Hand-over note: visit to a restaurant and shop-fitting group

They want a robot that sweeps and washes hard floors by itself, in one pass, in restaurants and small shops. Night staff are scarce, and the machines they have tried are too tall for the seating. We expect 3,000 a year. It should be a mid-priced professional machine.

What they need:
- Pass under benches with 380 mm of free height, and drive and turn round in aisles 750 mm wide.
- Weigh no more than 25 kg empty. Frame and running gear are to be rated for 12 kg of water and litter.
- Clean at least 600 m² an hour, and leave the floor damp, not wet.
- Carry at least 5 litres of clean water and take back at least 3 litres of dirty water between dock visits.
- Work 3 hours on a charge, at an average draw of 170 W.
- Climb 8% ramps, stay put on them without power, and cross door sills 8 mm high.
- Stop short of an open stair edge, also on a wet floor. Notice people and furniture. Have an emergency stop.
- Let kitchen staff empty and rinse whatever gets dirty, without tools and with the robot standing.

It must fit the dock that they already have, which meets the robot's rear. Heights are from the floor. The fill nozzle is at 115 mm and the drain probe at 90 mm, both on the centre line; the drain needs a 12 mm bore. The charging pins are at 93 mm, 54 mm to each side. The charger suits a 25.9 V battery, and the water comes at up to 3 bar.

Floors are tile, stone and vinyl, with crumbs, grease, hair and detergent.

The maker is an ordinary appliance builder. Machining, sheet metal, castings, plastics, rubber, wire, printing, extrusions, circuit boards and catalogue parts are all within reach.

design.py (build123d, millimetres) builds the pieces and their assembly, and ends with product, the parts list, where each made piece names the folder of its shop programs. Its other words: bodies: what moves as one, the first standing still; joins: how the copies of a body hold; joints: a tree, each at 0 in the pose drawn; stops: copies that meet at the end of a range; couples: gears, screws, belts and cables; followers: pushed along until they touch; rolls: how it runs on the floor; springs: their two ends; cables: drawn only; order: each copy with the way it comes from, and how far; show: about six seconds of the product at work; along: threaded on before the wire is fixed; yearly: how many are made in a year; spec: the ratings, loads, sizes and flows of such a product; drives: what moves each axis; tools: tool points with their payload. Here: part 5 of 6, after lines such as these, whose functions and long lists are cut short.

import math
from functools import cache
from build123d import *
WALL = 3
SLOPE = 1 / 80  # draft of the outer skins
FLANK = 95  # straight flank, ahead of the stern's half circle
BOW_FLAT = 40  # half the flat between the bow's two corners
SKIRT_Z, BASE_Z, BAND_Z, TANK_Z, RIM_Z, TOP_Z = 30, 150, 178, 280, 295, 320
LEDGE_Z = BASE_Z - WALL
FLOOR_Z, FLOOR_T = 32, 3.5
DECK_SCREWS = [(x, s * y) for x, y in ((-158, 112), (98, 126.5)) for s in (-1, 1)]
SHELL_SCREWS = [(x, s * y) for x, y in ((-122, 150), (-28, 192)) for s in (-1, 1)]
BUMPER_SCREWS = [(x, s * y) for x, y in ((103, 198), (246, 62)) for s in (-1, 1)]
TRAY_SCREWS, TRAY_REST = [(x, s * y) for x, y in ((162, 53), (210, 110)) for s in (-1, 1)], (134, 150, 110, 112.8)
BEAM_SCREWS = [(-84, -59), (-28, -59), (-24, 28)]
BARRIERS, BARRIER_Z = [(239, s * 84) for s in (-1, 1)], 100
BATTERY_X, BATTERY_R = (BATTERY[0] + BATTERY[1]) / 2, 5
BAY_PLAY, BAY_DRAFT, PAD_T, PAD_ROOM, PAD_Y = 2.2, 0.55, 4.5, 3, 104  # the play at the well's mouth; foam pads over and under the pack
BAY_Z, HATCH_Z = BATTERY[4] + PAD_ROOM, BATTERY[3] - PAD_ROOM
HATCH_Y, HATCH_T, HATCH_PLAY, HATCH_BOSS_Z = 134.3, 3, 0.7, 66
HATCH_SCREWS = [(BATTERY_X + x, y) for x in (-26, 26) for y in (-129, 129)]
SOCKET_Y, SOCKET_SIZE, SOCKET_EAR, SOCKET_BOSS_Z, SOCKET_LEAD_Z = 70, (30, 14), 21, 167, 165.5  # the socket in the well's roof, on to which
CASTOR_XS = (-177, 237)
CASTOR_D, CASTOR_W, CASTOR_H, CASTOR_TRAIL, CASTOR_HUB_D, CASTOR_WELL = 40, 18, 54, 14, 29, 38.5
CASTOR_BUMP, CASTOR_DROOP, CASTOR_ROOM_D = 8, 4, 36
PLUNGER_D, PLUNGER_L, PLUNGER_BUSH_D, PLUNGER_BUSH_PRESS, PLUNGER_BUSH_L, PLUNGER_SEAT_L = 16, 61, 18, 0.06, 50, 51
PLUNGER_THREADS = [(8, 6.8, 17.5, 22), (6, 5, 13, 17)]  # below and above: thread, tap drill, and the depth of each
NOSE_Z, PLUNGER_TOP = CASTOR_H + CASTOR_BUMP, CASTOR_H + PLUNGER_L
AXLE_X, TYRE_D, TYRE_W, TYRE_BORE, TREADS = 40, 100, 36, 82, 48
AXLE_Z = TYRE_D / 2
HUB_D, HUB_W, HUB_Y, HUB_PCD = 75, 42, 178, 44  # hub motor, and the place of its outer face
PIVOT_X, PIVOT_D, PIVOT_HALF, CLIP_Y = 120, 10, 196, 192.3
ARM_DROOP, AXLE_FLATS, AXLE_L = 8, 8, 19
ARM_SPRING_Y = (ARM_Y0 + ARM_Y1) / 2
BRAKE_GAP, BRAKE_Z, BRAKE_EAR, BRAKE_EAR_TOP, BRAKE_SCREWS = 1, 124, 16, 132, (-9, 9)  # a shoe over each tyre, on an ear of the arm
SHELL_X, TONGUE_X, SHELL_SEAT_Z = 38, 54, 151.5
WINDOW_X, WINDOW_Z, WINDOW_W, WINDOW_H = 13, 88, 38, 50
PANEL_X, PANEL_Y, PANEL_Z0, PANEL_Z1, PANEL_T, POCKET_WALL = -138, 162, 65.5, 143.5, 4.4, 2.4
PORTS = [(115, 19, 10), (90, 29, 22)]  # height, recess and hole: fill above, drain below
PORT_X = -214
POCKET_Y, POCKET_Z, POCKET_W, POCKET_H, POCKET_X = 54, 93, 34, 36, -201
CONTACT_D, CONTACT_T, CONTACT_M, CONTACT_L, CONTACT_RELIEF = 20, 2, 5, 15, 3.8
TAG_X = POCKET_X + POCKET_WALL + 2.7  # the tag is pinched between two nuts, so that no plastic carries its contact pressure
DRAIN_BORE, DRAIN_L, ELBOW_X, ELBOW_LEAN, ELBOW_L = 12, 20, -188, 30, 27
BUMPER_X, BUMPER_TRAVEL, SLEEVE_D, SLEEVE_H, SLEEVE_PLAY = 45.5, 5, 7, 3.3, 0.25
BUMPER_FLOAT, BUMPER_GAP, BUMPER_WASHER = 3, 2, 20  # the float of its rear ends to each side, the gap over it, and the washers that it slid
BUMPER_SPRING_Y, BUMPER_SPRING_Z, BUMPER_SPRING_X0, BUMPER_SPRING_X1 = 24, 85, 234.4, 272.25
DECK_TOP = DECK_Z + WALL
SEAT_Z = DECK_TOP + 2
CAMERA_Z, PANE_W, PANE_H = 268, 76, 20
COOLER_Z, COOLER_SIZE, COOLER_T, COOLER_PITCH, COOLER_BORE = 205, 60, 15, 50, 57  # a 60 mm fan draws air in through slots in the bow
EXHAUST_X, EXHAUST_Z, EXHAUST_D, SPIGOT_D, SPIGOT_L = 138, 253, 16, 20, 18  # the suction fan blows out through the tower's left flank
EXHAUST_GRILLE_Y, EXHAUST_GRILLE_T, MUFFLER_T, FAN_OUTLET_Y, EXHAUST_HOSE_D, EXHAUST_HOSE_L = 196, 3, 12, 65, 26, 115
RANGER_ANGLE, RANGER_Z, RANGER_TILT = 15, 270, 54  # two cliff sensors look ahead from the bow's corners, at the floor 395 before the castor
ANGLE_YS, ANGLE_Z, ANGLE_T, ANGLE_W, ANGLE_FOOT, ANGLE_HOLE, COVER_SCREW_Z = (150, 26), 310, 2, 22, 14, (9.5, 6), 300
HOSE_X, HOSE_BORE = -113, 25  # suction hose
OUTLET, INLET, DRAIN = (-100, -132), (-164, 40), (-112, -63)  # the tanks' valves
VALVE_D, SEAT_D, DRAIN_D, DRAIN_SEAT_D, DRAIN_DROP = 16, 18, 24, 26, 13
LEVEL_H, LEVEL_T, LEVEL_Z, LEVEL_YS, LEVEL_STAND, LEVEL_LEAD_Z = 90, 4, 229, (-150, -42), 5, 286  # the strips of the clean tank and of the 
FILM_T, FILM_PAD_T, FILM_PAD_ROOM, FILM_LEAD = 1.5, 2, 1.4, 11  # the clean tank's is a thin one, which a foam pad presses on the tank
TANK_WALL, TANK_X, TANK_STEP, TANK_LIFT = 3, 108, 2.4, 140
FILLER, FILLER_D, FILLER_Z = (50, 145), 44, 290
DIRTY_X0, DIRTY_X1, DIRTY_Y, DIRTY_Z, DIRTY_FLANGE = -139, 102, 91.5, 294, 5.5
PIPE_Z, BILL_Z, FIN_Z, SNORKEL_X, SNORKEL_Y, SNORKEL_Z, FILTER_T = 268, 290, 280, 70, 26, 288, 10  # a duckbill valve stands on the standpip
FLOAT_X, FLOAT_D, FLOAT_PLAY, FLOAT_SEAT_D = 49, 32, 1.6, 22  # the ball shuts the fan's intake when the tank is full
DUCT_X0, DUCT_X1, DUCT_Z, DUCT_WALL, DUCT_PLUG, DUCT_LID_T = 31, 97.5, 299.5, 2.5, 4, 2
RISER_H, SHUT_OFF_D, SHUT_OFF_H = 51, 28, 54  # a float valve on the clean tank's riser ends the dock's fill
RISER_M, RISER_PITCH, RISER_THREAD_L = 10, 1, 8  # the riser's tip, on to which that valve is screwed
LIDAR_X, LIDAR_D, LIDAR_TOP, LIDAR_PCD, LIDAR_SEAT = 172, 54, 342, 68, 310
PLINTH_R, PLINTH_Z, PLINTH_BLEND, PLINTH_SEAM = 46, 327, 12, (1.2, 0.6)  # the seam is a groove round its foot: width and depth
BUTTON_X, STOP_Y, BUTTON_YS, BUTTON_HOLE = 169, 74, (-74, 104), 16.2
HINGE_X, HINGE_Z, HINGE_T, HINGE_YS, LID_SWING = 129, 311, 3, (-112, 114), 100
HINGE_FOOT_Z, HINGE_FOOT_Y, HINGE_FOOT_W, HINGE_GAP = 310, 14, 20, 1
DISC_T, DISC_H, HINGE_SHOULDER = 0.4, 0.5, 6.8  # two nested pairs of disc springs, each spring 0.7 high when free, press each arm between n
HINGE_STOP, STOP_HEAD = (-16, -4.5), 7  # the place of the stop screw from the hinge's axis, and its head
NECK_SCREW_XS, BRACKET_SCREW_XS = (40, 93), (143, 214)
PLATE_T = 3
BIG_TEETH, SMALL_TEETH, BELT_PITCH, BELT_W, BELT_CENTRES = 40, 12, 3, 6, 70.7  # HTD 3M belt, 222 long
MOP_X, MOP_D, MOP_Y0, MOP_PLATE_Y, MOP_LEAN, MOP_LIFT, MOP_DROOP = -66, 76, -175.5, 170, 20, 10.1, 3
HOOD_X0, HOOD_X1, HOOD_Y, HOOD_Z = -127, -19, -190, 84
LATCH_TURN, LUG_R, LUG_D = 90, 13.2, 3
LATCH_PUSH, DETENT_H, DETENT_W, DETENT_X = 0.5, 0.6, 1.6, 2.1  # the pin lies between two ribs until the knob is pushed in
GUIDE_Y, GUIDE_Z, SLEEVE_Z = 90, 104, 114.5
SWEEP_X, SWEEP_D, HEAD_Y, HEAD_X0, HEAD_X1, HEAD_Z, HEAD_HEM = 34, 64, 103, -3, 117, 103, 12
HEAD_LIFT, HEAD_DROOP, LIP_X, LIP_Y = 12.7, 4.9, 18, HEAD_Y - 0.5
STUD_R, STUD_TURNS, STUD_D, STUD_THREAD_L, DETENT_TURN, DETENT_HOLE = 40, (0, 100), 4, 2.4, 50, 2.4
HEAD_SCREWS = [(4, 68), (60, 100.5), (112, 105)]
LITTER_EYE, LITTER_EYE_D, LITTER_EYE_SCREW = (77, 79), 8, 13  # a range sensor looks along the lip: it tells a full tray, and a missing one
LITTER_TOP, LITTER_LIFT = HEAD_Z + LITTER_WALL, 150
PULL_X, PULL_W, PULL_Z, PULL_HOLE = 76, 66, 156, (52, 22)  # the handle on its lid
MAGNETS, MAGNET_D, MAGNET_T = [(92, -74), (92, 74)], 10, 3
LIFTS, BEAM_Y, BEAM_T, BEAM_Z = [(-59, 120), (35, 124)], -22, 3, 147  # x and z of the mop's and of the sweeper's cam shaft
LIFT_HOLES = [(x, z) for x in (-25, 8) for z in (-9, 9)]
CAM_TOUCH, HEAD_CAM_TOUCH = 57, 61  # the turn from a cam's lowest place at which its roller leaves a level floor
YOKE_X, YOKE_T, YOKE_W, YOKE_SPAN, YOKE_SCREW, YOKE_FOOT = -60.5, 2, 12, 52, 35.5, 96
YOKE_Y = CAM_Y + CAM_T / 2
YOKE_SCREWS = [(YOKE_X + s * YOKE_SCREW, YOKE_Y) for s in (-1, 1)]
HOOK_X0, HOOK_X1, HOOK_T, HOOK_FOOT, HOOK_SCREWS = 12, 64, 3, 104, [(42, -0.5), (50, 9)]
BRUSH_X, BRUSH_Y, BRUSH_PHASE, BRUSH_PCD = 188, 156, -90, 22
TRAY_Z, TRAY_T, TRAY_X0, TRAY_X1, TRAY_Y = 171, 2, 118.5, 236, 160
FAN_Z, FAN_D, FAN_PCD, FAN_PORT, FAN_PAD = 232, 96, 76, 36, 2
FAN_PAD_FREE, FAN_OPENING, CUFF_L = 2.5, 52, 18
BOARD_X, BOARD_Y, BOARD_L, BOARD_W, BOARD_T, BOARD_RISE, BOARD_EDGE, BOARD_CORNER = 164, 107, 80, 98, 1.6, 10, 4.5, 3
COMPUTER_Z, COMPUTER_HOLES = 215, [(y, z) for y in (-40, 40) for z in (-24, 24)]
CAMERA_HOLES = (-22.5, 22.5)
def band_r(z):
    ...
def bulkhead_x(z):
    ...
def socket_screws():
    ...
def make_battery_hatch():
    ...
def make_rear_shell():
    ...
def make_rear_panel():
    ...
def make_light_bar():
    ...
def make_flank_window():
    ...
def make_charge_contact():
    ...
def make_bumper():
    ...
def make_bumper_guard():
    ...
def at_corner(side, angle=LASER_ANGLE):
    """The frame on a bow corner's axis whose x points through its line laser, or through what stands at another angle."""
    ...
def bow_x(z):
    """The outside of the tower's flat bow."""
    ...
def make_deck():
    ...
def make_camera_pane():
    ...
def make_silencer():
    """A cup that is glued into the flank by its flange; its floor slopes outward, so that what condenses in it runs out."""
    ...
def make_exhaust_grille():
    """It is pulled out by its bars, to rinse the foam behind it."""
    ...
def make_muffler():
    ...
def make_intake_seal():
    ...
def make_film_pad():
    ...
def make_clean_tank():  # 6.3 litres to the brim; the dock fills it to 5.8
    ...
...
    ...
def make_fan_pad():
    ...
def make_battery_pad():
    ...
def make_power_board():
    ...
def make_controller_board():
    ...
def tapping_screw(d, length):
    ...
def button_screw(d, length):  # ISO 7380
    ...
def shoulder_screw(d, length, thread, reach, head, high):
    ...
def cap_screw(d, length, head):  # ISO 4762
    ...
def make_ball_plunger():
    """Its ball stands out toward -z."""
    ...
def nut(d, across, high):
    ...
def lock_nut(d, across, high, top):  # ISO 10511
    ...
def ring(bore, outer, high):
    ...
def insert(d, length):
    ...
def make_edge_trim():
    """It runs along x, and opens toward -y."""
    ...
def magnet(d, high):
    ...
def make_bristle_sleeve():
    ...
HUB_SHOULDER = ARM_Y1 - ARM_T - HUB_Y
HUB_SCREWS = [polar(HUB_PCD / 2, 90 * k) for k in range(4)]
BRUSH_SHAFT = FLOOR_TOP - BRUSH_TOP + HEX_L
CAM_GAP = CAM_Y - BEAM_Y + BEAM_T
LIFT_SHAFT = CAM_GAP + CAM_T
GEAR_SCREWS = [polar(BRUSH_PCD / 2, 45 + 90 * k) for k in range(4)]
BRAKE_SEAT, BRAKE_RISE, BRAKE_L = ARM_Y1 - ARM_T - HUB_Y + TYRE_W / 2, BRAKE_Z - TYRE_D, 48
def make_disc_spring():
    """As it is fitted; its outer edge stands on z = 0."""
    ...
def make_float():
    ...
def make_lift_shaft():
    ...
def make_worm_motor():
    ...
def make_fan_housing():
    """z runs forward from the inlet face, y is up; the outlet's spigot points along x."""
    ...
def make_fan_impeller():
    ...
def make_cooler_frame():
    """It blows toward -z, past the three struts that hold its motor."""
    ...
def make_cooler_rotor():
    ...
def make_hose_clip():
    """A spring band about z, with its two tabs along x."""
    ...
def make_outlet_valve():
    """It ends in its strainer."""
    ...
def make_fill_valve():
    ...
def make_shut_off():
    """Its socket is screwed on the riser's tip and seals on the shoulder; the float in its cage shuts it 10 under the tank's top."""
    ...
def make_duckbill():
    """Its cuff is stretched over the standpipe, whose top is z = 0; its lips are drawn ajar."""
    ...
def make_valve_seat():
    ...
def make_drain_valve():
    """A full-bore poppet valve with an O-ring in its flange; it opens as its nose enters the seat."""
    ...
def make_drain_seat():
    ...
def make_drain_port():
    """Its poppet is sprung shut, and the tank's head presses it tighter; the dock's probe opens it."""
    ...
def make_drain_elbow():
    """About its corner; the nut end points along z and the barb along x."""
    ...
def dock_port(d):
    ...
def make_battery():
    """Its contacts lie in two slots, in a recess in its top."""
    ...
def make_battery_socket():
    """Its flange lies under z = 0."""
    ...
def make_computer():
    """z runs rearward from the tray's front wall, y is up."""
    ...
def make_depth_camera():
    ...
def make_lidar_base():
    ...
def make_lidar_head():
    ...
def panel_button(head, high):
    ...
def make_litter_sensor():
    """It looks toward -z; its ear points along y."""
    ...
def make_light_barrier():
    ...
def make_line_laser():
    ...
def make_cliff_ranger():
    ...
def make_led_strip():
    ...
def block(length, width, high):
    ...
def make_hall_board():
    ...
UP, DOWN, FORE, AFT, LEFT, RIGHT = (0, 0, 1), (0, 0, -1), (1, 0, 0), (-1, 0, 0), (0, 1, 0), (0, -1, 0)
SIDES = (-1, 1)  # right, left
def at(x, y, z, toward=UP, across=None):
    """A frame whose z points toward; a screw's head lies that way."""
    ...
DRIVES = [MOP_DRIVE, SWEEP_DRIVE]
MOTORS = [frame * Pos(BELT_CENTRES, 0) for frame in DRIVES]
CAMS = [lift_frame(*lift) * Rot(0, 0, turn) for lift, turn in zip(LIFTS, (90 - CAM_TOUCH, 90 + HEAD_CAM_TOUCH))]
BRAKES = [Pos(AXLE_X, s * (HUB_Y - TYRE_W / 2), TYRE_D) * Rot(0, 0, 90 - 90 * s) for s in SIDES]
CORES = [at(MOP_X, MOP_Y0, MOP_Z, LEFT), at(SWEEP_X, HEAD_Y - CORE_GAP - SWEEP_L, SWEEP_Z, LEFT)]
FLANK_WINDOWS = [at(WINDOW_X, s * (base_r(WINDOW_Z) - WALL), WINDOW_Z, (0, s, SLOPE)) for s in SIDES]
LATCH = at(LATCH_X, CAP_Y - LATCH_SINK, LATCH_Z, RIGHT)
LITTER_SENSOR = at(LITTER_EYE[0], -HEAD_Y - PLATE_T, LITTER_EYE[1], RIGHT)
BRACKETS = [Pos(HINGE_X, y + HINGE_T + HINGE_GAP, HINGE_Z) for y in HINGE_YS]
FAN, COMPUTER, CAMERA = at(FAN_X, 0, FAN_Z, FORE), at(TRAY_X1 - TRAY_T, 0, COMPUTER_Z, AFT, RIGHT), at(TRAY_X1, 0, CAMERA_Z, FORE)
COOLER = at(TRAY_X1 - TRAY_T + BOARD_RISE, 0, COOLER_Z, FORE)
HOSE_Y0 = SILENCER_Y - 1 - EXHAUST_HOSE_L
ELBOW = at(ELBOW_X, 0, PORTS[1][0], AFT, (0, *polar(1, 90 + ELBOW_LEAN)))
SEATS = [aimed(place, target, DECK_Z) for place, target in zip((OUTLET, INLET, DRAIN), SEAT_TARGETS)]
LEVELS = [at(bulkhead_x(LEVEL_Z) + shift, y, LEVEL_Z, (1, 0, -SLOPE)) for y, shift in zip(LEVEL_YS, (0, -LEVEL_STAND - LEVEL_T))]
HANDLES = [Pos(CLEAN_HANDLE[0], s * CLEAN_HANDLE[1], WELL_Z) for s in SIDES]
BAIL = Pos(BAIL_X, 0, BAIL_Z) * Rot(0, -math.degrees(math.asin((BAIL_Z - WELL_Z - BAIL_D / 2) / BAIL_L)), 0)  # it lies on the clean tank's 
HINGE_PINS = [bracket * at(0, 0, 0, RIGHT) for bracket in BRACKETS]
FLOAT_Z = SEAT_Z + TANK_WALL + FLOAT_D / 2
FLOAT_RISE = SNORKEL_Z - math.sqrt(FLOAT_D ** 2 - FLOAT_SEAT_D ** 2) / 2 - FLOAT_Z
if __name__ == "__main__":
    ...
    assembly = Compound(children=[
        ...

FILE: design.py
        Pos(MOP_X, -GUIDE_Y, HOOD_Z) * make_mop_spring(),  # Mop spring-1
        # sweeping head
        CORES[1] * make_sweeper_core(),  # Sweeper core-1
        CORES[1] * make_bristle_sleeve(),  # Bristle sleeve-1
        Pos() * make_head_housing(),  # Head housing-1
        Pos() * make_sweeper_lip(),  # Sweeper lip-1
        Pos() * make_head_drive_plate(),  # Head drive plate-1
        Pos() * make_head_idle_plate(),  # Head idle plate-1
        *[at(x, s * (HEAD_Y + PLATE_T), z, (0, s, 0)) * tapping_screw(2.9, 13) for s in SIDES for x, z in HEAD_SCREWS],  # Head plate screw
        Pos() * make_roller_door(),  # Roller door-1
        *[at(x, -HEAD_Y - PLATE_T, z, RIGHT) * shoulder_screw(STUD_D, PLATE_T + 0.2, 3, STUD_THREAD_L, 7, 2) for x, z in STUDS],  # Door stud
        at(DETENT[0], -HEAD_Y - PLATE_T, DETENT[1], RIGHT) * make_ball_plunger(),  # Door detent-1
        LITTER_SENSOR * make_litter_sensor(),  # Litter sensor-1
        LITTER_SENSOR * Pos(0, LITTER_EYE_SCREW, 3) * button_screw(3, 6),  # Litter sensor screw-1
        Pos() * make_litter_tray(),  # Litter tray-1
        Pos() * make_tray_lid(),  # Tray lid-1
        *[at(*p, LITTER_TOP, way) * magnet(MAGNET_D, MAGNET_T) for way in (UP, DOWN) for p in MAGNETS],  # Tray magnet
        # lifts
        Pos() * make_lift_beam(),  # Lift beam-1
        *[Pos(*p, BEAM_Z + BEAM_T) * tapping_screw(4.2, 13) for p in BEAM_SCREWS],  # Beam screw
        *[lift_frame(*lift) * make_worm_motor() for lift in LIFTS],  # Lift motor
        *[cam * make_lift_shaft() for cam in CAMS],  # Lift motor shaft
        *[lift_frame(*lift) * Pos(*p, BEAM_T) * button_screw(3, 6) for lift in LIFTS for p in LIFT_HOLES],  # Lift motor screw
        *[lift_frame(*lift) * Pos(0, 0, BEAM_T) * make_hall_board() for lift in LIFTS],  # Cam sensor
        CAMS[0] * Pos(0, 0, CAM_GAP) * make_lift_cam(),  # Lift cam-1
        CAMS[1] * Pos(0, 0, CAM_GAP) * make_head_cam(),  # Head cam-1
        *[cam * Pos(CAM_MAGNET_R, 0, CAM_GAP + MAGNET_WALL) * magnet(6, 3) for cam in CAMS],  # Cam magnet
        *[cam * Pos(0, 0, LIFT_SHAFT) * ring(3.2, 9, 0.8) for cam in CAMS],  # Cam washer
        *[cam * Pos(0, 0, LIFT_SHAFT + 0.8) * button_screw(3, 6) for cam in CAMS],  # Cam screw
        Pos(YOKE_X, YOKE_Y, YOKE_FOOT) * make_lift_yoke(),  # Lift yoke-1
        Pos() * make_head_hook(),  # Head hook-1
        *[Pos(*p, z) * tapping_screw(2.9, 13) for places, z in ((YOKE_SCREWS, YOKE_FOOT + YOKE_T), (HOOK_SCREWS, HOOK_FOOT + HOOK_T)) for p in places],  # Yoke screw
        # battery and electronics
        Pos() * make_battery(),  # Battery-1

        Pos(BATTERY_X, SOCKET_Y, BAY_Z) * make_battery_socket(),  # Battery socket-1
        *[at(*p, BAY_Z - 2, DOWN) * tapping_screw(2.9, 9.5) for p in socket_screws()],  # Socket screw
        *[at(BATTERY_X, s * PAD_Y, z, way) * make_battery_pad() for z, way in ((BAY_Z, DOWN), (HATCH_Z, UP)) for s in SIDES],  # Battery pad
        Pos(0, 0, HATCH_Z - HATCH_T) * make_battery_hatch(),  # Battery hatch-1
        *[at(*p, HATCH_Z, DOWN) * insert(4, 8) for p in HATCH_SCREWS],  # Hatch insert
        *[at(*p, HATCH_Z - HATCH_T, DOWN) * button_screw(4, 10) for p in HATCH_SCREWS],  # Hatch screw
        Pos() * make_electronics_tray(),  # Electronics tray-1
        *[Pos(*p, TRAY_Z + TRAY_T) * tapping_screw(4.2, 13) for p in TRAY_SCREWS],  # Tray screw
        *[at(BOARD_X, s * TRAY_Y, TRAY_Z, UP, (s, 0, 0)) * make_edge_trim() for s in SIDES],  # Edge trim
        *[Pos(*p, TRAY_Z) * ring(3, 4.2, BOARD_RISE) for p in STANDOFFS],  # Standoff
        Pos(BOARD_X, BOARD_Y, BOARD_Z) * make_power_board(),  # Power board-1
        Pos(BOARD_X, -BOARD_Y, BOARD_Z) * make_controller_board(),  # Controller board-1
        *[Pos(*p, BOARD_Z + BOARD_T) * button_screw(3, 6) for p in STANDOFFS],  # Board screw
        FAN * Pos(0, 0, -FAN_PAD) * make_fan_pad(),  # Fan pad-1
        *[FAN * Pos(y, z - FAN_Z, -FAN_PAD) * ring(4.3, SLEEVE_D, FAN_PAD) for y, z in FAN_SCREWS],  # Fan spacer
        FAN * make_fan_housing(),  # Fan housing-1
        FAN * make_fan_impeller(),  # Fan impeller-1
        *[at(TRAY_X0, y, z, AFT) * button_screw(4, 8) for y, z in FAN_SCREWS],  # Fan screw
        *[COOLER * Pos(*p, -BOARD_RISE) * ring(3, 4.2, BOARD_RISE) for p in COOLER_HOLES],  # Cooler standoff
        COOLER * make_cooler_frame(),  # Cooler frame-1
        COOLER * make_cooler_rotor(),  # Cooler rotor-1
        *[COOLER * Pos(*p, COOLER_T) * button_screw(3, 20) for p in COOLER_HOLES],  # Cooler screw
        COMPUTER * make_computer(),  # Computer-1
        *[at(TRAY_X1, y, COMPUTER_Z + z, FORE) * button_screw(3, 6) for y, z in COMPUTER_HOLES],  # Computer screw
        CAMERA * make_depth_camera(),  # Depth camera-1
        *[at(TRAY_X1 - TRAY_T, y, CAMERA_Z, AFT) * button_screw(3, 6) for y in CAMERA_HOLES],  # Camera screw
        # rear shell
        Pos() * make_rear_shell(),  # Rear shell-1
        *[Pos(*p, SHELL_SEAT_Z) * tapping_screw(4.2, 13) for p in SHELL_SCREWS],  # Shell screw
        Pos() * make_rear_panel(),  # Rear panel-1
        Pos() * make_light_bar(),  # Light bar-1
        Pos() * make_led_strip(),  # LED strip-1
        *[place * make_flank_window() for place in FLANK_WINDOWS],  # Flank window
        *[place * at(1, 0, 0, DOWN) * block(28, WINDOW_H + 8, 12) for place in FLANK_WINDOWS],  # Side range sensor
        *[at(POCKET_X, s * POCKET_Y, POCKET_Z, AFT) * make_charge_contact() for s in SIDES],  # Charge contact
        *[at(POCKET_X + POCKET_WALL, s * POCKET_Y, POCKET_Z, FORE) * nut(CONTACT_M, 8, 2.7) for s in SIDES],  # Contact back nut
        *[at(TAG_X, s * POCKET_Y, POCKET_Z, FORE) * ring(5.3, 10, 1) for s in SIDES],  # Contact tag
        *[at(TAG_X + 1, s * POCKET_Y, POCKET_Z, FORE) * ring(5.3, 10, 0.5) for s in SIDES],  # Contact washer
        *[at(TAG_X + 1.5, s * POCKET_Y, POCKET_Z, FORE) * lock_nut(CONTACT_M, 8, 4.7, 6.2) for s in SIDES],  # Contact nut
        at(PORT_X, 0, PORTS[0][0], AFT) * dock_port(PORTS[0][2]),  # Fill port-1
        at(PORT_X, 0, PORTS[1][0], AFT) * make_drain_port(),  # Drain port-1
        at(PORT_X + POCKET_WALL, 0, PORTS[0][0], FORE) * nut(10, 16, 5),  # Fill port nut-1
        at(PORT_X + POCKET_WALL, 0, PORTS[1][0], FORE) * nut(22, 30, 8),  # Drain port nut-1
        ELBOW * make_drain_elbow(),  # Drain elbow-1
        # bumper
        Pos() * make_bumper(),  # Bumper-1
        Pos() * make_bumper_guard(),  # Bumper guard-1
        *[at(BUMPER_SPRING_X0, s * BUMPER_SPRING_Y, BUMPER_SPRING_Z, FORE) * make_bumper_spring() for s in SIDES],  # Bumper spring
        *[Pos(*p, LEDGE_Z) * ring(4.3, SLEEVE_D, SLEEVE_H) for p in BUMPER_SCREWS],  # Bumper sleeve
        *[Pos(*p, z) * ring(4.3, BUMPER_WASHER, 1) for z in (LEDGE_Z - 1, LEDGE_Z + SLEEVE_H) for p in BUMPER_SCREWS],  # Bumper washer
        *[Pos(*p, LEDGE_Z + SLEEVE_H + 1) * tapping_screw(4.2, 16) for p in BUMPER_SCREWS],  # Bumper screw
        *[Pos(*p, BARRIER_Z) * make_light_barrier() for p in BARRIERS],  # Light barrier
        *[Pos(*p, BARRIER_Z + 2) * tapping_screw(4.2, 13) for p in BARRIERS],  # Barrier screw
        # deck and tanks
        Pos() * make_deck(),  # Deck-1
        *[at(*p, BASE_Z - FLOOR_T, DOWN) * tapping_screw(4.2, 16) for p in DECK_SCREWS],  # Deck screw
        at(FLANK - BOW_FLAT + band_r(CAMERA_Z) - WALL, 0, CAMERA_Z, (1, 0, SLOPE)) * make_camera_pane(),  # Camera pane-1
        *[at_corner(s) * make_line_laser() for s in SIDES],  # Line laser
        *[at_corner(s, RANGER_ANGLE) * make_cliff_ranger() for s in SIDES],  # Cliff ranger
        LEVELS[0] * Pos(0, 0, -FILM_PAD_T) * make_film_pad(),  # Film pad-1
        LEVELS[0] * Pos(0, 0, -FILM_PAD_ROOM - FILM_T) * block(20, LEVEL_H, FILM_T),  # Level film-1
        LEVELS[1] * block(20, LEVEL_H, LEVEL_T),  # Level sensor-1
        at(bow_x(COOLER_Z) - WALL, 0, COOLER_Z, (-1, 0, -SLOPE)) * make_intake_seal(),  # Intake seal-1
        Pos() * make_silencer(),  # Silencer-1
        at(EXHAUST_X, EXHAUST_GRILLE_Y - EXHAUST_GRILLE_T, EXHAUST_Z, RIGHT) * make_muffler(),  # Muffler-1
        at(EXHAUST_X, EXHAUST_GRILLE_Y, EXHAUST_Z, RIGHT) * make_exhaust_grille(),  # Exhaust grille-1
        at(EXHAUST_X, HOSE_Y0, EXHAUST_Z, LEFT) * tube(EXHAUST_HOSE_D, SPIGOT_D - 0.5, EXHAUST_HOSE_L),  # Exhaust hose-1
        *[at(EXHAUST_X, HOSE_Y0 + y, EXHAUST_Z, LEFT, UP) * make_hose_clip() for y in (7.5, EXHAUST_HOSE_L - 7.5)],  # Hose clip
        at(TRAY_X0 - CUFF_L, 0, FAN_Z, FORE) * make_fan_cuff(),  # Fan cuff-1
        *[seat * make_valve_seat() for seat in SEATS[:2]],  # Valve seat
        SEATS[2] * make_drain_seat(),  # Drain seat-1
        Pos(HOSE_X, 0, DECK_TOP) * make_inlet_seal(),  # Inlet seal-1
        Pos() * make_clean_tank(),  # Clean tank-1
        Pos() * make_tank_rim(),  # Tank rim-1
        Pos(*FILLER, FILLER_Z) * make_filler_cap(),  # Filler cap-1
        Pos(*OUTLET, SEAT_Z) * make_outlet_valve(),  # Outlet valve-1
        Pos(*INLET, SEAT_Z) * make_fill_valve(),  # Fill valve-1
        Pos(*INLET, SEAT_Z + RISER_H) * make_shut_off(),  # Shut-off valve-1
        Pos() * make_recovery_tank(),  # Recovery tank-1
        Pos(*DRAIN, SEAT_Z) * make_drain_valve(),  # Drain valve-1
        *[Pos(*p, SEAT_Z + TANK_WALL) * nut(VALVE_D, 22, 6) for p in (OUTLET, INLET)],  # Valve nut
        Pos(*DRAIN, SEAT_Z + TANK_WALL) * nut(DRAIN_D, 30, 5),  # Drain nut-1
        *[place * make_tank_handle() for place in HANDLES],  # Tank handle
        Pos(HOSE_X, 0, PIPE_Z) * make_duckbill(),  # Duckbill valve-1
        BAIL * make_bail(),  # Bail-1
        Pos() * make_tank_cover(),  # Tank cover-1
        Pos() * make_tank_seal(),  # Tank seal-1
        at((SNORKEL_X + DIRTY_X1 - TANK_WALL) / 2, 0, SNORKEL_Z - DUCT_PLUG, DOWN) * make_air_filter(),  # Air filter-1
        Pos(FLOAT_X, 0, FLOAT_Z) * make_float(),  # Float-1
        Pos() * make_float_seat(),  # Float seat-1
        Pos(0, 0, DUCT_Z - DUCT_LID_T) * make_float_cover(),  # Float cover-1
        # top cover and lid
        Pos() * make_top_cover(),  # Top cover-1
        *[angle * make_cover_angle() for angle in cover_angles()],  # Cover angle
        *[at(*p, ANGLE_Z - ANGLE_T, DOWN) * tapping_screw(2.9, 9.5) for p in angle_screws()],  # Angle screw
        *[at(x, s * y, COVER_SCREW_Z, way) * button_screw(3, 8) for x, y, way in zip((bulkhead_x(COVER_SCREW_Z - 2), bow_x(COVER_SCREW_Z - 2)), ANGLE_YS, (AFT, FORE)) for s in SIDES],  # Cover screw
        Pos(LIDAR_X, 0) * make_lidar_base(),  # Lidar base-1
        Pos(LIDAR_X, 0) * make_lidar_head(),  # Lidar head-1
        *[at(*p, LIDAR_SEAT - WALL, DOWN) * tapping_screw(2.9, 13) for p in lidar_screws()],  # Lidar screw
        Pos(BUTTON_X, STOP_Y, TOP_Z) * panel_button(26, 5),  # Stop button-1
        Pos(BUTTON_X, BUTTON_YS[0], TOP_Z) * panel_button(18, 1),  # Start button-1
        Pos(BUTTON_X, BUTTON_YS[1], TOP_Z) * panel_button(18, 1),  # Power button-1
        *[at(BUTTON_X, y, TOP_Z - WALL, DOWN) * nut(16, 24, 8) for y in (STOP_Y, *BUTTON_YS)],  # Button nut
        Pos() * make_lid(),  # Lid-1
        *[Pos(HINGE_X, y, HINGE_Z) * make_gooseneck() for y in HINGE_YS],  # Hinge arm
        *[at(*p, HINGE_FOOT_Z - HINGE_T, DOWN) * tapping_screw(2.9, 9.5) for p in hinge_screws(NECK_SCREW_XS, -1)],  # Hinge arm screw
        *[bracket * make_hinge_bracket() for bracket in BRACKETS],  # Hinge bracket
        *[at(*p, HINGE_FOOT_Z - HINGE_T, DOWN) * tapping_screw(2.9, 9.5) for p in hinge_screws(BRACKET_SCREW_XS, 1)],  # Hinge bracket screw
        *[pin * shoulder_screw(5, HINGE_SHOULDER, 4, 9, 9, 4) for pin in HINGE_PINS],  # Hinge screw
        *[pin * Pos(0, 0, z) * ring(5.3, 10, HINGE_GAP) for pin in HINGE_PINS for z in (0, HINGE_GAP + HINGE_T)],  # Hinge washer
        *[pin * at(0, 0, HINGE_SHOULDER - DISC_H - DISC_T, way) * Pos(0, 0, k * DISC_T) * make_disc_spring() for pin in HINGE_PINS for way, k in ((DOWN, 1), (DOWN, 0), (UP, 0), (UP, 1))],  # Hinge spring
        *[bracket * at(HINGE_STOP[0], 0, HINGE_STOP[1], RIGHT) * cap_screw(4, 10, STOP_HEAD) for bracket in BRACKETS],  # Lid stop screw
        *[bracket * at(x, HINGE_T, z, LEFT) * lock_nut(4, 7, 3.2, 5) for bracket in BRACKETS for x, z in ((0, 0), HINGE_STOP)],  # Hinge nut
    ])


# ================================================================ Product
def copies(name, *numbers):
    return [f"{name}-{n}" for n in numbers]


def run(name, first, last):
    return copies(name, *range(first, last + 1))


def share(name, each, k):
    """The copies that belong to the k-th of several like groups, counted from 1."""
    return run(name, each * (k - 1) + 1, each * k)


def made(name, material, finish, **more):
    return {name: {"folder": name.lower().replace(" ", "_"), "material": material, "finish": finish, **more}}


def unit(what, finish, grams, material=None, **more):
    return {"bought": what, "finish": finish, "grams": grams, **({"material": material} if material else {}), **more}


PITCHES = {3: 0.5, 4: 0.7, 5: 0.8, 6: 1, 8: 1.25, 10: 1.5, 16: 1, 22: 1}


def thread(d, start, end, male=False, pitch=None):
    return {"male": male, "d": d, "pitch": pitch or PITCHES[d], "from": list(start), "to": list(end)}


def tapped(d, places, depth):
    return [thread(d, (x, y, 0), (x, y, depth)) for x, y in places]


def plate_threads(frame, driven):
    holes = HOUSING_SCREWS + (GUARD_SCREWS if driven else [])
    return [thread(3, *[tuple((frame * Pos(*p, z)).position) for z in (PLATE_T, 0)]) for p in holes]


DARK, PURPLE, BLACK, GUNMETAL, TEAL = "#45464a plastic", "#8348b4 plastic", "#1c1c1e plastic", "#7c7e84 paint", "#128c8c plastic"
HUB_MOTOR = "direct-drive hub motor 75 x 42 with encoder and CAN driver, 24 V 25 W, 1.2 Nm, 200 rpm"
ROLLER_MOTOR = "brushless gear motor 36 x 70 with CAN driver, 24 V 40 W, 0.22 Nm, 1800 rpm"
BRUSH_MOTOR = "planetary gear motor 28 mm, 24 V 5 W, 0.3 Nm, 100 rpm"
LIFT_MOTOR = "worm gear motor 46 x 32, 24 V 5 W, 0.5 Nm, 30 rpm"
CASTOR = "swivel castor 40 mm with M8 x 15 stem, 25 kg"
BRAKE = "spring-applied tread brake 120 N, sealed, with release solenoid and economiser, 24 V, 24 W to pull and 3 W to hold"
SUCTION_FAN = "brushless bypass suction motor 96 mm with fan, 20 mm outlet spigot and CAN driver, 24 V 80 W, 6 kPa"
COOLING_FAN = "axial fan 60 x 60 x 15 with brushless motor and speed signal, 5 V 1 W, 4000 rpm, 8 l/s"
VALVE_THREAD, BUTTON_THREAD = [thread(VALVE_D, (0, 0, 0), (0, 0, 12), True, 1.5)], [thread(16, (0, 0, 0), (0, 0, -15), True)]
LIDAR = "2D lidar 54 mm with scan motor, 5 V 2 W, 10 Hz"
GUIDE_SCREW = unit("shoulder screw ISO 7379 8 x 40, M6", "stainless steel", 23, "stainless steel 304", threads=[thread(6, (0, 0, 0), (0, 0, -11), True)])

PIECES = {
    **made("Chassis", "PA6-GF30", "#3b3c3f plastic"),
    **made("Battery hatch", "aluminium 5052-H32", "aluminium"),
    **made("Castor plunger", "stainless steel 303", "stainless steel",
           threads=[thread(d, (0, 0, z), (0, 0, z + way * deep)) for (d, _, deep, _), z, way in zip(PLUNGER_THREADS, (0, PLUNGER_L), (1, -1))]),
    **made("Castor spring", "spring steel", "zinc steel"),
    **made("Rear shell", "PC-ABS", DARK),
    **made("Rear panel", "PC-ABS", "#404144 plastic"),
    **made("Light bar", "PC", "white plastic"),
    **made("Flank window", "acrylic", "#261f24 plastic"),
    **made("Camera pane", "acrylic", "clear"),
    **made("Charge contact", "brass C360", "nickel", threads=[thread(CONTACT_M, (0, 0, -2), (0, 0, -CONTACT_L), True)]),
    **made("Bumper", "PC-ABS", "#67696f plastic"),
    **made("Bumper guard", "TPU", "#5f2a7c plastic"),
    **made("Bumper spring", "stainless steel 304", "stainless steel"),
    **made("Deck", "PC-ABS", "#c4c6ca plastic"),
    **made("Silencer", "PC-ABS", "#c4c6ca plastic"),
    **made("Exhaust grille", "TPE", DARK),
    **made("Intake seal", "foam", "black rubber"),
    **made("Film pad", "foam", "black rubber"),
    **made("Clean tank", "PP", "smoked clear"),
    **made("Tank rim", "PP", "#6f7176 plastic"),
    **made("Filler cap", "TPE", TEAL),
    **made("Recovery tank", "PP", "#5c5e60 plastic"),
    **made("Tank cover", "PP", "#5c5e60 plastic"),
    **made("Bail", "stainless steel 304", "stainless steel", flexible=True),
    **made("Tank seal", "silicone", "black rubber"),
    **made("Tank handle", "PP", "#6f7176 plastic"),
    **made("Float seat", "TPE", TEAL),
    **made("Float cover", "PP", "#5c5e60 plastic"),
    **made("Inlet seal", "foam", "black rubber"),
    **made("Air filter", "foam", "dark grey rubber"),
    **made("Fan cuff", "rubber EPDM", "black rubber"),
    **made("Lid", "PC-ABS", GUNMETAL),
    **made("Top cover", "PC-ABS", GUNMETAL),
    **made("Cover angle", "stainless steel 304", "stainless steel", threads=[thread(3, (0, 0, COVER_SCREW_Z - ANGLE_Z), (ANGLE_T, 0, COVER_SCREW_Z - ANGLE_Z))]),
    **made("Hinge arm", "stainless steel 304", "stainless steel"),
    **made("Hinge bracket", "stainless steel 304", "stainless steel"),
    **made("Right wheel arm", "structural steel S355", "zinc steel"),
    **made("Left wheel arm", "structural steel S355", "zinc steel"),
    **made("Wheel rim", "ABS", "#5f2a8c plastic"),
    **made("Tyre", "rubber NBR", "black rubber"),
    **made("Pivot shaft", "stainless steel 303", "stainless steel"),
    **made("Wheel spring", "spring steel", "zinc steel"),
    **made("Arm pad", "rubber EPDM", "black rubber"),
    **made("Bearing housing", "aluminium 6061-T6", "aluminium"),
    **made("Spindle", "stainless steel 303", "stainless steel"),
    **made("Drive plug", "PA6-GF30", BLACK),
    **made("Idle plug", "PA6-GF30", BLACK),
    **made("Idle stub", "stainless steel 303", "stainless steel"),
    **made("Mop core", "aluminium 6063-T6", "aluminium"),
    **made("Sweeper core", "aluminium 6063-T6", "aluminium"),
    **made("Belt cover", "ABS", DARK),
    **made("Mop hood", "PC-ABS", PURPLE),
    **made("Sewage box", "PP", "#38393c plastic"),
    **made("Wiper blade", "rubber EPDM", "black rubber"),
    **made("Pickup tube", "TPE", TEAL),
    **made("Box rail", "aluminium 5052-H32", "aluminium"),
    **made("Scraper", "stainless steel 304", "stainless steel"),
    **made("Mop spring", "stainless steel 304", "stainless steel"),
    **made("End cap", "PC-ABS", "#c2c1c4 paint"),
    **made("Latch knob", "acetal (POM)", TEAL),
    **made("Latch washer", "foam", "black rubber"),
    **made("Mop plate", "stainless steel 304", "stainless steel", threads=plate_threads(MOP_DRIVE, True)),
    **made("Spray bar", "stainless steel 304", "stainless steel"),
    **made("Head housing", "PC-ABS", DARK),
    **made("Head drive plate", "stainless steel 304", "stainless steel", threads=plate_threads(SWEEP_DRIVE, True)),
    **made("Head idle plate", "stainless steel 304", "stainless steel", threads=[thread(3, (x, -HEAD_Y - PLATE_T, z), (x, -HEAD_Y, z)) for x, z in [*STUDS, LITTER_SENSOR_SCREW]]),
    **made("Roller door", "stainless steel 304", "stainless steel",
           threads=[*plate_threads(SWEEP_IDLE, False), thread(4, *[(DETENT[0], -HEAD_Y - k * PLATE_T, DETENT[1]) for k in (2, 1)])]),
    **made("Sweeper lip", "rubber EPDM", "black rubber"),
    **made("Litter tray", "ABS", "#808285 plastic"),
    **made("Tray lid", "ABS", TEAL),
    **made("Lift beam", "galvanised steel DX51D", "zinc steel"),
    **made("Lift cam", "PA6-GF30", BLACK),
    **made("Lift yoke", "stainless steel 304", "stainless steel"),
    **made("Head cam", "PA6-GF30", BLACK),
    **made("Head hook", "stainless steel 304", "stainless steel"),
    **made("Right brush spider", "TPU", "#9a55e6 plastic"),
    **made("Left brush spider", "TPU", "#9a55e6 plastic"),
    **made("Brush hub", "PA6-GF30", BLACK),
    **made("Electronics tray", "galvanised steel DX51D", "zinc steel"),
    **made("Fan pad", "rubber EPDM", "black rubber"),
    **made("Battery pad", "foam", "black rubber"),
    **made("Muffler", "foam", "dark grey rubber"),
    **made("Power board", "FR4", "green plastic"),
    **made("Controller board", "FR4", "green plastic"),
    "Hub motor stator": unit(HUB_MOTOR, "steel", 55, threads=[thread(10, (0, 0, HUB_SHOULDER + AXLE_L), (0, 0, HUB_SHOULDER), True)]),
    "Hub motor rotor": unit(HUB_MOTOR, "black paint", 675, threads=tapped(4, HUB_SCREWS, -8)),
    "Brake body": unit(BRAKE, "zinc steel", 280, threads=[thread(4, (x, BRAKE_SEAT, BRAKE_RISE), (x, BRAKE_SEAT - 8, BRAKE_RISE)) for x in BRAKE_SCREWS]),
    "Brake shoe": unit(BRAKE, "steel", 45),
    "Roller motor": unit(ROLLER_MOTOR, "black paint", 320, threads=tapped(3, [(x - BELT_CENTRES, y) for x, y in MOTOR_SCREWS], -6)),
    "Roller motor shaft": unit(ROLLER_MOTOR, "steel", 9),
    "Brush motor": unit(BRUSH_MOTOR, "steel", 170, threads=tapped(3, GEAR_SCREWS, -6)),
    "Brush motor shaft": unit(BRUSH_MOTOR, "steel", 7, threads=[thread(3, (0, 0, BRUSH_SHAFT), (0, 0, BRUSH_SHAFT - 9))]),
    "Lift motor": unit(LIFT_MOTOR, "zinc steel", 158, threads=tapped(3, LIFT_HOLES, -5)),
    "Lift motor shaft": unit(LIFT_MOTOR, "steel", 7, threads=[thread(3, (0, 0, LIFT_SHAFT), (0, 0, LIFT_SHAFT - 8))]),
    "Castor head": unit(CASTOR, "zinc steel", 26, threads=[thread(8, (0, 0, 15), (0, 0, 0), True)]),
    "Castor fork": unit(CASTOR, "#8d8f93 paint", 34),
    "Castor hub": unit(CASTOR, "#3fa3a0 plastic", 10),
    "Castor tread": unit(CASTOR, "#77797c plastic", 12),
    "Fan housing": unit(SUCTION_FAN, BLACK, 420, threads=tapped(4, [(y, z - FAN_Z) for y, z in FAN_SCREWS], 6)),
    "Fan impeller": unit(SUCTION_FAN, "aluminium", 90),
    "Cooler frame": unit(COOLING_FAN, BLACK, 24),
    "Cooler rotor": unit(COOLING_FAN, BLACK, 17),
    "Lidar base": unit(LIDAR, BLACK, 80),
    "Lidar head": unit(LIDAR, BLACK, 40),
    "Battery": unit("plug-in lithium-ion pack 25.9 V 20 Ah (7S4P, 21700 cells) in a hard case, with protection board, thermistor and CAN charge gauge", "#2b4a8c plastic", 2900),
    "Battery socket": unit("floating blade socket for the pack, 2 poles of 30 A and 2 for CAN, with leads", BLACK, 16),
    "Computer": unit("navigation computer module with heat sink, 5 V 10 W", "black paint", 220, threads=tapped(3, COMPUTER_HOLES, 6)),
    "Depth camera": unit("depth camera 90 mm, USB, 5 V 2 W", "black paint", 70, threads=tapped(3, [(x, 0) for x in CAMERA_HOLES], 6)),
    "Pump": unit("diaphragm pump 24 V 4 W, 150 ml/min", "white plastic", 70),
    "Water valve": unit("solenoid valve, normally closed, 24 V 3 W", BLACK, 75),
    "Cliff sensor": unit("infrared cliff sensor 3.3 V", BLACK, 4),
    "Cliff ranger": unit("time-of-flight cliff sensor with slanted optic, 1 m, 100 Hz, 3.3 V", BLACK, 9),
    "Light barrier": unit("slotted light barrier, slot 10, 3.3 V", BLACK, 3),
    "Side range sensor": unit("time-of-flight range sensor 3.3 V", BLACK, 18),
    "Line laser": unit("line laser range sensor, class 1, 5 V", "#777a80 plastic", 25),
    "Level sensor": unit("capacitive level strip 90 mm, 5 V", BLACK, 9),
    "Level film": unit("thin sealed capacitive level strip 90 mm, 5 V", BLACK, 4),
    "Litter sensor": unit("time-of-flight range sensor with ear, 0.3 m, 3.3 V", BLACK, 2),
    "Cam sensor": unit("twin Hall switch 3.3 V", BLACK, 1),
    "LED strip": unit("LED strip 5 V 1 W", "white plastic", 3),
    "Stop button": unit("emergency stop button 16 mm, latching, 1 NC, 36 V 3 A", "#e8343a plastic", 18, threads=BUTTON_THREAD),
    "Start button": unit("flat push button 16 mm, momentary, sealed, 36 V 2 A", "#55575b paint", 14, threads=BUTTON_THREAD),
    "Power button": unit("flat push button 16 mm, latching, sealed, 36 V 3 A", "#55575b paint", 14, threads=BUTTON_THREAD),
    "Fill port": unit("bulkhead check valve M10 with flange seal and 4 mm barb", BLACK, 3, "acetal (POM)", threads=[thread(10, (0, 0, 0), (0, 0, -12), True)]),
    "Drain port": unit("bulkhead poppet coupling M22 x 1, mouth 12, sprung shut, with flange seal", BLACK, 7, "acetal (POM)", threads=[thread(22, (0, 0, 0), (0, 0, -DRAIN_L), True)]),
    "Drain port nut": unit("plastic lock nut M22 x 1, 8 thick", BLACK, 4.5, "acetal (POM)", threads=[thread(22, (0, 0, 0), (0, 0, 8))]),
    "Drain elbow": unit("swivel hose elbow M22 x 1 with 12 mm barb", "white plastic", 11, "acetal (POM)",
                        threads=[thread(22, (0, 0, ELBOW_X - PORT_X - DRAIN_L + 8), (0, 0, ELBOW_X - PORT_X - DRAIN_L))]),
    "Drain seat": unit("tank coupling socket with lip seal and 12 mm barb", "white plastic", 10, "ABS"),
    "Valve seat": unit("tank coupling socket with lip seal and 4 mm barb", "white plastic", 4, "ABS"),
    "Outlet valve": unit("tank poppet valve M16 x 1.5 with flange seal and fine strainer", BLACK, 7, "acetal (POM)", threads=VALVE_THREAD),
    "Fill valve": unit("tank poppet valve M16 x 1.5 with flange seal and M10 x 1 riser", TEAL, 10, "acetal (POM)",
                       threads=[*VALVE_THREAD, thread(RISER_M, (0, 0, RISER_H), (0, 0, RISER_H - RISER_THREAD_L), True, RISER_PITCH)]),
    "Shut-off valve": unit("screw-on mini float valve 28 x 54, M10 x 1 with face seal, shuts against 3 bar", "white plastic", 14, "PP",
                           threads=[thread(RISER_M, (0, 0, -RISER_THREAD_L), (0, 0, 2), pitch=RISER_PITCH)]),
    "Duckbill valve": unit("duckbill valve for a 27 mm pipe", "black rubber", 5, "rubber NBR"),
    "Exhaust hose": unit("EPDM hose 20 x 26, 115 long", "black rubber", 30, "rubber EPDM"),
    "Hose clip": unit("spring band clip DIN 3021 for 26 mm hose", "zinc steel", 6, "spring steel"),
    "Drain valve": unit("tank poppet valve M24 x 1.5, bore 12, with flange seal", BLACK, 11, "acetal (POM)", threads=[thread(DRAIN_D, (0, 0, 0), (0, 0, 9), True, 1.5)]),
    "Drain nut": unit("plastic lock nut M24 x 1.5, 5 thick", BLACK, 2.3, "acetal (POM)", threads=[thread(DRAIN_D, (0, 0, 0), (0, 0, 5), pitch=1.5)]),
    "Valve nut": unit("spin-weld nut M16 x 1.5, 6 thick", BLACK, 1.2, "PP", threads=[thread(VALVE_D, (0, 0, 0), (0, 0, 6), pitch=1.5)]),
    "Float": unit("hollow float ball 32", "white plastic", 5, "PP"),
    "Mop sleeve": unit("microfibre roller sleeve 76 x 40", "#e4e4e2 plastic", 160, "foam"),
    "Bristle sleeve": unit("nylon strip-brush sleeve 64 x 40", "#77797c plastic", 110, "PA6"),
    "Tuft": unit("nylon bristle tuft 72 long with barbed ferrule", "#5d6068 plastic", 1.2, "PA6"),
    "Roller pulley": unit("timing pulley HTD 3M 40 teeth, bore 8", "aluminium", 32, "aluminium 6061-T6", threads=[thread(4, (10, 0, 3.5), (4, 0, 3.5))]),
    "Motor pulley": unit("timing pulley HTD 3M 12 teeth, bore 5", "aluminium", 4, "aluminium 6061-T6", threads=[thread(3, (7.2, 0, 3), (2.5, 0, 3))]),
    "Belt": unit("timing belt HTD 222-3M-6", "black rubber", 3, "rubber"),
    "Shaft seal": unit("shaft seal 12 x 22 x 5 NBR", "black rubber", 3, "rubber NBR"),

    "Pivot bush": unit("flanged plastic bush 10 x 12 x 7", "#55575b plastic", 0.6, "acetal (POM)"),
    "Plunger bush": unit("plastic sleeve bearing 16 x 18 x 50", "#55575b plastic", 3.6, "acetal (POM)"),
    "Glide pad": unit("self-adhesive nylon glide 20 x 20 x 2", "#8d8f93 plastic", 0.9, "PA6"),
    "Edge trim": unit("push-on edge trim for 2 mm sheet, 76 long", "black rubber", 1.5, "rubber EPDM"),
    "Guide screw": GUIDE_SCREW,
    "Plunger screw": GUIDE_SCREW,
    "Hinge screw": unit("shoulder screw 5 x 6.8, M4 x 9", "stainless steel", 3.4, "stainless steel 304", threads=[thread(4, (0, 0, 0), (0, 0, -9), True)]),
    "Hinge spring": unit("disc spring DIN 2093 B, 10 x 5.2 x 0.4, 209 N", "stainless steel", 0.18, "stainless spring steel 301", flexible=True),
    "Door stud": unit("shoulder screw 4 x 3.2, M3 x 2.4, with locking patch", "stainless steel", 1, "stainless steel 304", threads=[thread(3, (0, 0, 0), (0, 0, -STUD_THREAD_L), True)]),
    "Door detent": unit("ball plunger M4 x 9 with locking patch, 4 to 9 N", "stainless steel", 0.7, "stainless steel 303", threads=[thread(4, (0, 0, 9), (0, 0, 0), True)]),
    "Brush screw": unit("knurled thumb screw DIN 653 M3 x 6 with locking patch", "stainless steel", 2.5, "stainless steel 304", threads=[thread(3, (0, 0, 0), (0, 0, -6), True)]),
    "Latch pin": unit("grooved pin ISO 8740 3 x 20", "stainless steel", 1.1, "stainless steel 303"),
    "Spray bar cap": unit("silicone end cap for 6 mm tube", "black rubber", 0.4, "silicone"),
    "Spray bar clip": unit("nylon P-clip 6 mm", "white plastic", 0.8, "PA6"),
    "Contact tag": unit("ring terminal M5 for 2.5 mm2", "tin", 0.5, "copper"),
    "Contact back nut": unit("thin nut DIN 439 M5, nickel-plated brass", "nickel", 0.8, "brass C360", threads=[thread(CONTACT_M, (0, 0, 0), (0, 0, 2.7))]),
    "Bumper sleeve": unit("spacer sleeve 7 x 4.3 x 3.3", "brass", 0.7, "brass C360"),
    "Fan spacer": unit("spacer sleeve 7 x 4.3 x 2", "brass", 0.4, "brass C360"),
    "Pulley spacer": unit("spacer sleeve 12 x 8.2 x 4", "aluminium", 0.7, "aluminium 6061-T6"),
    "Cam washer": unit("large washer ISO 7093 M3", "stainless steel", 0.35, "stainless steel 304"),
    "Bumper washer": unit("penny washer 4.3 x 20 x 1", "stainless steel", 2.4, "stainless steel 304"),
    "Droop washer": unit("penny washer 4.3 x 16 x 1", "stainless steel", 1.5, "stainless steel 304"),
    # Screws, nuts and pins are stainless. Machine screws without a lock nut go in with thread lock.
    **{name: {"bought": size} for size, names in {
        "TAPPING 2.9x9.5": ["Cliff sensor screw", "Hinge arm screw", "Hinge bracket screw", "Box rail screw", "Scraper screw", "Socket screw", "Angle screw"],
        "TAPPING 2.9x13": ["Mop plate screw", "Head plate screw", "Yoke screw", "Lidar screw"],
        "TAPPING 4.2x13": ["Pump screw", "Clip screw", "Beam screw", "Tray screw", "Shell screw", "Barrier screw"],
        "TAPPING 4.2x16": ["Bumper screw", "Deck screw"],
        "TAPPING 4.2x19": ["Droop screw"],
        "ISO7380 M3x6": ["Housing screw", "Belt cover screw", "Lift motor screw", "Board screw", "Computer screw", "Camera screw", "Cam screw", "Litter sensor screw"],
        "ISO7380 M3x8": ["Brush motor screw", "Roller motor screw", "Cover screw"],
        "ISO7380 M3x20": ["Cooler screw"],
        "ISO4762 M4x10": ["Lid stop screw"],
        "ISO7380 M4x8": ["Rim screw", "Fan screw", "Brake screw"],
        "ISO7380 M4x10": ["Hatch screw"],
        "ISO4026 M4x6": ["Roller pulley screw"],
        "ISO4026 M3x4": ["Motor pulley screw"],
        "ISO10511 M4": ["Hinge nut"],
        "ISO7040 M5": ["Contact nut"],
        "ISO7040 M8": ["Castor nut"],
        "ISO7040 M10": ["Axle nut"],
        "ISO4035 M10": ["Fill port nut"],
        "ISO4035 M16x1": ["Button nut"],
        "ISO7089 M8": ["Castor washer"],
        "NYLON M5": ["Hinge washer"],
        "DIN137 M5": ["Contact washer"],
        "DIN6799 8": ["Pivot clip"],
        "INSERT M4x8": ["Hatch insert"],
        "INSERT M6x12": ["Guide insert"],
        "STANDOFF M3x10": ["Standoff", "Cooler standoff"],
        "BEARING 608": ["Bearing inner ring", "Bearing outer ring"],  # stainless and sealed, 608-2RS; the seals are left out
        "MAGNET 10x3": ["Tray magnet"],
        "MAGNET 6x3": ["Cam magnet"],
    }.items() for name in names},
}

# ---- Bodies, joints and drives
HANDS = {1: "right", 2: "left"}
ENDS = {1: "rear", 2: "front"}
TOOLS = {1: "mop", 2: "sweeper"}
ARMS = {k: f"{hand.capitalize()} wheel arm-1" for k, hand in HANDS.items()}
SPIDERS = {k: f"{hand.capitalize()} brush spider-1" for k, hand in HANDS.items()}
PLATES = {1: "Mop plate-1", 2: "Head drive plate-1"}
ROLLERS = {1: ("Mop core-1", "Mop sleeve-1"), 2: ("Sweeper core-1", "Bristle sleeve-1")}
LIFTERS = {1: ("Lift yoke-1", "Lift cam-1"), 2: ("Head hook-1", "Head cam-1")}


def each(k, *names):
    return [f"{name}-{k}" for name in names]


def drive_case(k):
    return (each(k, "Bearing housing", "Shaft seal", "Roller motor", "Belt", "Belt cover") + share("Bearing outer ring", 2, k) + [f"Bearing outer ring-{4 + k}", PLATES[k], LIFTERS[k][0]]
            + share("Housing screw", 3, k) + share("Roller motor screw", 4, k) + share("Belt cover screw", 2, k) + share("Yoke screw", 2, k))


BODIES = {
    "frame": ["Chassis-1"],
    **{f"{hand} arm": [ARMS[k], *share("Pivot bush", 2, k), *each(k, "Hub motor stator", "Axle nut", "Brake body", "Arm pad"), *share("Brake screw", 2, k)] for k, hand in HANDS.items()},
    **{f"{hand} brake": [f"Brake shoe-{k}"] for k, hand in HANDS.items()},
    **{f"{hand} wheel": each(k, "Hub motor rotor", "Wheel rim", "Tyre") + share("Rim screw", 4, k) for k, hand in HANDS.items()},
    **{f"{hand} brush": [SPIDERS[k], *each(k, "Brush motor shaft", "Brush hub", "Brush screw"), *share("Tuft", 6, k)] for k, hand in HANDS.items()},
    "plunger": ["Castor plunger-1", "Plunger screw-1", "Castor head-2"],
    **{f"{end} castor": [f"Castor fork-{k}"] for k, end in ENDS.items()},
    **{f"{end} castor wheel": each(k, "Castor hub", "Castor tread") for k, end in ENDS.items()},
    "mop": drive_case(1) + each(1, "Mop hood", "Sewage box", "Wiper blade", "Pickup tube", "Box rail", "Scraper", "End cap", "Latch washer", "Spray bar", "Spray bar cap")
    + run("Scraper screw", 1, 4) + [c for k in (1, 2) for c in each(k, "Mop plate screw", "Box rail screw", "Spray bar clip", "Clip screw", "Guide insert", "Guide screw")],
    "sweeper": drive_case(2) + each(1, "Head housing", "Sweeper lip", "Head idle plate", "Roller door", "Door detent", "Litter sensor", "Litter sensor screw") + ["Bearing housing-3"]
    + share("Housing screw", 3, 3) + run("Door stud", 1, 2) + run("Head plate screw", 1, 6) + copies("Pivot bush", 5, 6),
    "litter tray": ["Litter tray-1", "Tray lid-1", *run("Tray magnet", 1, 4)],
    **{f"{tool} roller": [*ROLLERS[k], *each(k, "Spindle", "Pulley spacer", "Roller pulley", "Roller pulley screw", "Drive plug", "Idle plug", "Idle stub"),
                          *share("Bearing inner ring", 2, k), f"Bearing inner ring-{4 + k}"] for k, tool in TOOLS.items()},
    **{f"{tool} motor": each(k, "Roller motor shaft", "Motor pulley", "Motor pulley screw") for k, tool in TOOLS.items()},
    **{f"{tool} cam": [LIFTERS[k][1], *each(k, "Lift motor shaft", "Cam magnet", "Cam washer", "Cam screw")] for k, tool in TOOLS.items()},
    "latch": ["Latch knob-1", "Latch pin-1"],
    "bumper": ["Bumper-1", "Bumper guard-1"],
    "clean tank": each(1, "Clean tank", "Tank rim", "Filler cap", "Outlet valve", "Fill valve", "Shut-off valve") + run("Valve nut", 1, 2) + run("Tank handle", 1, 2),
    "recovery tank": each(1, "Recovery tank", "Drain valve", "Drain nut", "Air filter", "Float seat", "Float cover", "Duckbill valve", "Tank cover", "Tank seal"),
    "bail": ["Bail-1"],
    "float": ["Float-1"],
    "lid": ["Lid-1", *run("Hinge arm", 1, 2), *run("Hinge arm screw", 1, 4)],
    "lidar": ["Lidar head-1"],
    "fan": ["Fan impeller-1"],
    "cooler": ["Cooler rotor-1"],
}


def hinge(name, on, place, axis, **more):
    return {"name": name, "type": "hinge", "on": on, "moves": name, "at": list(place), "axis": list(axis), **more}


JOINTS = [
    *[hinge(f"{hand} arm", "frame", (PIVOT_X, s * ARM_SPRING_Y, AXLE_Z), LEFT, range=[-ARM_DROOP, 0], lifted=True) for s, hand in zip(SIDES, HANDS.values())],
    *[hinge(f"{hand} wheel", f"{hand} arm", (AXLE_X, s * (HUB_Y - TYRE_W / 2), AXLE_Z), LEFT) for s, hand in zip(SIDES, HANDS.values())],
    *[{"name": f"{hand} brake", "type": "slide", "on": f"{hand} arm", "moves": f"{hand} brake", "at": [*(brake * Pos(0, 0, 20)).position], "axis": list(DOWN), "range": [0, BRAKE_GAP]}
      for brake, hand in zip(BRAKES, HANDS.values())],
    *[hinge(f"{hand} brush", "frame", (BRUSH_X, s * BRUSH_Y, FLOOR_Z), (0, 0, -s)) for s, hand in zip(SIDES, HANDS.values())],
    {"name": "plunger", "type": "slide", "on": "frame", "moves": "plunger", "at": [CASTOR_XS[1], 0, NOSE_Z + PLUNGER_BUSH_L / 2], "axis": list(UP), "range": [-CASTOR_DROOP, CASTOR_BUMP],
     "lifted": True},
    *[hinge(f"{end} castor", body, (x, 0, CASTOR_H - 4), UP) for x, end, body in zip(CASTOR_XS, ENDS.values(), ("frame", "plunger"))],
    *[hinge(f"{end} castor wheel", f"{end} castor", (x - CASTOR_TRAIL, 0, CASTOR_D / 2), LEFT) for x, end in zip(CASTOR_XS, ENDS.values())],
    {"name": "mop", "type": "slide", "on": "frame", "moves": "mop", "at": [MOP_X, GUIDE_Y, SLEEVE_Z], "axis": list(UP), "range": [-MOP_DROOP, MOP_LIFT]},
    hinge("sweeper", "frame", (PIVOT_X, 0, AXLE_Z), LEFT, range=[-HEAD_DROOP, HEAD_LIFT]),
    *[hinge(f"{tool} roller", tool, frame.position, LEFT) for frame, tool in zip(DRIVES, TOOLS.values())],
    *[hinge(f"{tool} motor", tool, frame.position, LEFT) for frame, tool in zip(MOTORS, TOOLS.values())],
    *[hinge(f"{tool} cam", "frame", frame.position, axis, range=[-touch, 180 - touch])
      for frame, tool, axis, touch in zip(CAMS, TOOLS.values(), (RIGHT, LEFT), (CAM_TOUCH, HEAD_CAM_TOUCH))],
    {"name": "latch", "type": "turn-slide", "on": "mop", "moves": "latch", "at": [*LATCH.position], "axis": list(LEFT),
     "range": {"slide": [0, LATCH_PUSH], "turn": [-LATCH_TURN, 0]}, "after": {"latch.slide": LATCH_PUSH}, "holds_by": ["Latch washer-1", "Latch knob-1"]},
    {"name": "bumper", "type": "slide", "on": "frame", "moves": "bumper", "at": [*BUMPER_SCREWS[2], BASE_Z], "axis": list(AFT), "range": [0, BUMPER_TRAVEL]},
    hinge("lid", "frame", (HINGE_X, 0, HINGE_Z), LEFT, range=[0, LID_SWING], holds_by=["Hinge washer-2", "Hinge arm-1"]),  # 1.6 Nm of friction, for 0.77 Nm of weight
    *[{"name": tank, "type": "slide", "on": "frame", "moves": tank, "at": [*valve, SEAT_Z], "axis": list(UP), "range": [0, TANK_LIFT], "comes_out": True, "holds_by": "hand",
       "after": {"lid": LID_SWING, **first}}
      for tank, valve, first in (("recovery tank", DRAIN, {}), ("clean tank", OUTLET, {"recovery tank": TANK_LIFT}))],
    hinge("bail", "recovery tank", BAIL.position, LEFT, slack=True),
    {"name": "float", "type": "slide", "on": "recovery tank", "moves": "float", "at": [FLOAT_X, 0, FLOAT_Z], "axis": list(UP), "range": [0, FLOAT_RISE], "holds_by": "load",
     "slack": True},
    {"name": "litter tray", "type": "slide", "on": "sweeper", "moves": "litter tray", "at": [PULL_X, 0, HEAD_Z], "axis": list(UP), "range": [0, LITTER_LIFT], "comes_out": True,
     "holds_by": "hand", "after": {"lid": LID_SWING, "recovery tank": TANK_LIFT}},
    hinge("lidar", "frame", (LIDAR_X, 0, PLINTH_Z), UP),
    hinge("fan", "frame", FAN.position, AFT),
    hinge("cooler", "frame", COOLER.position, FORE),
]
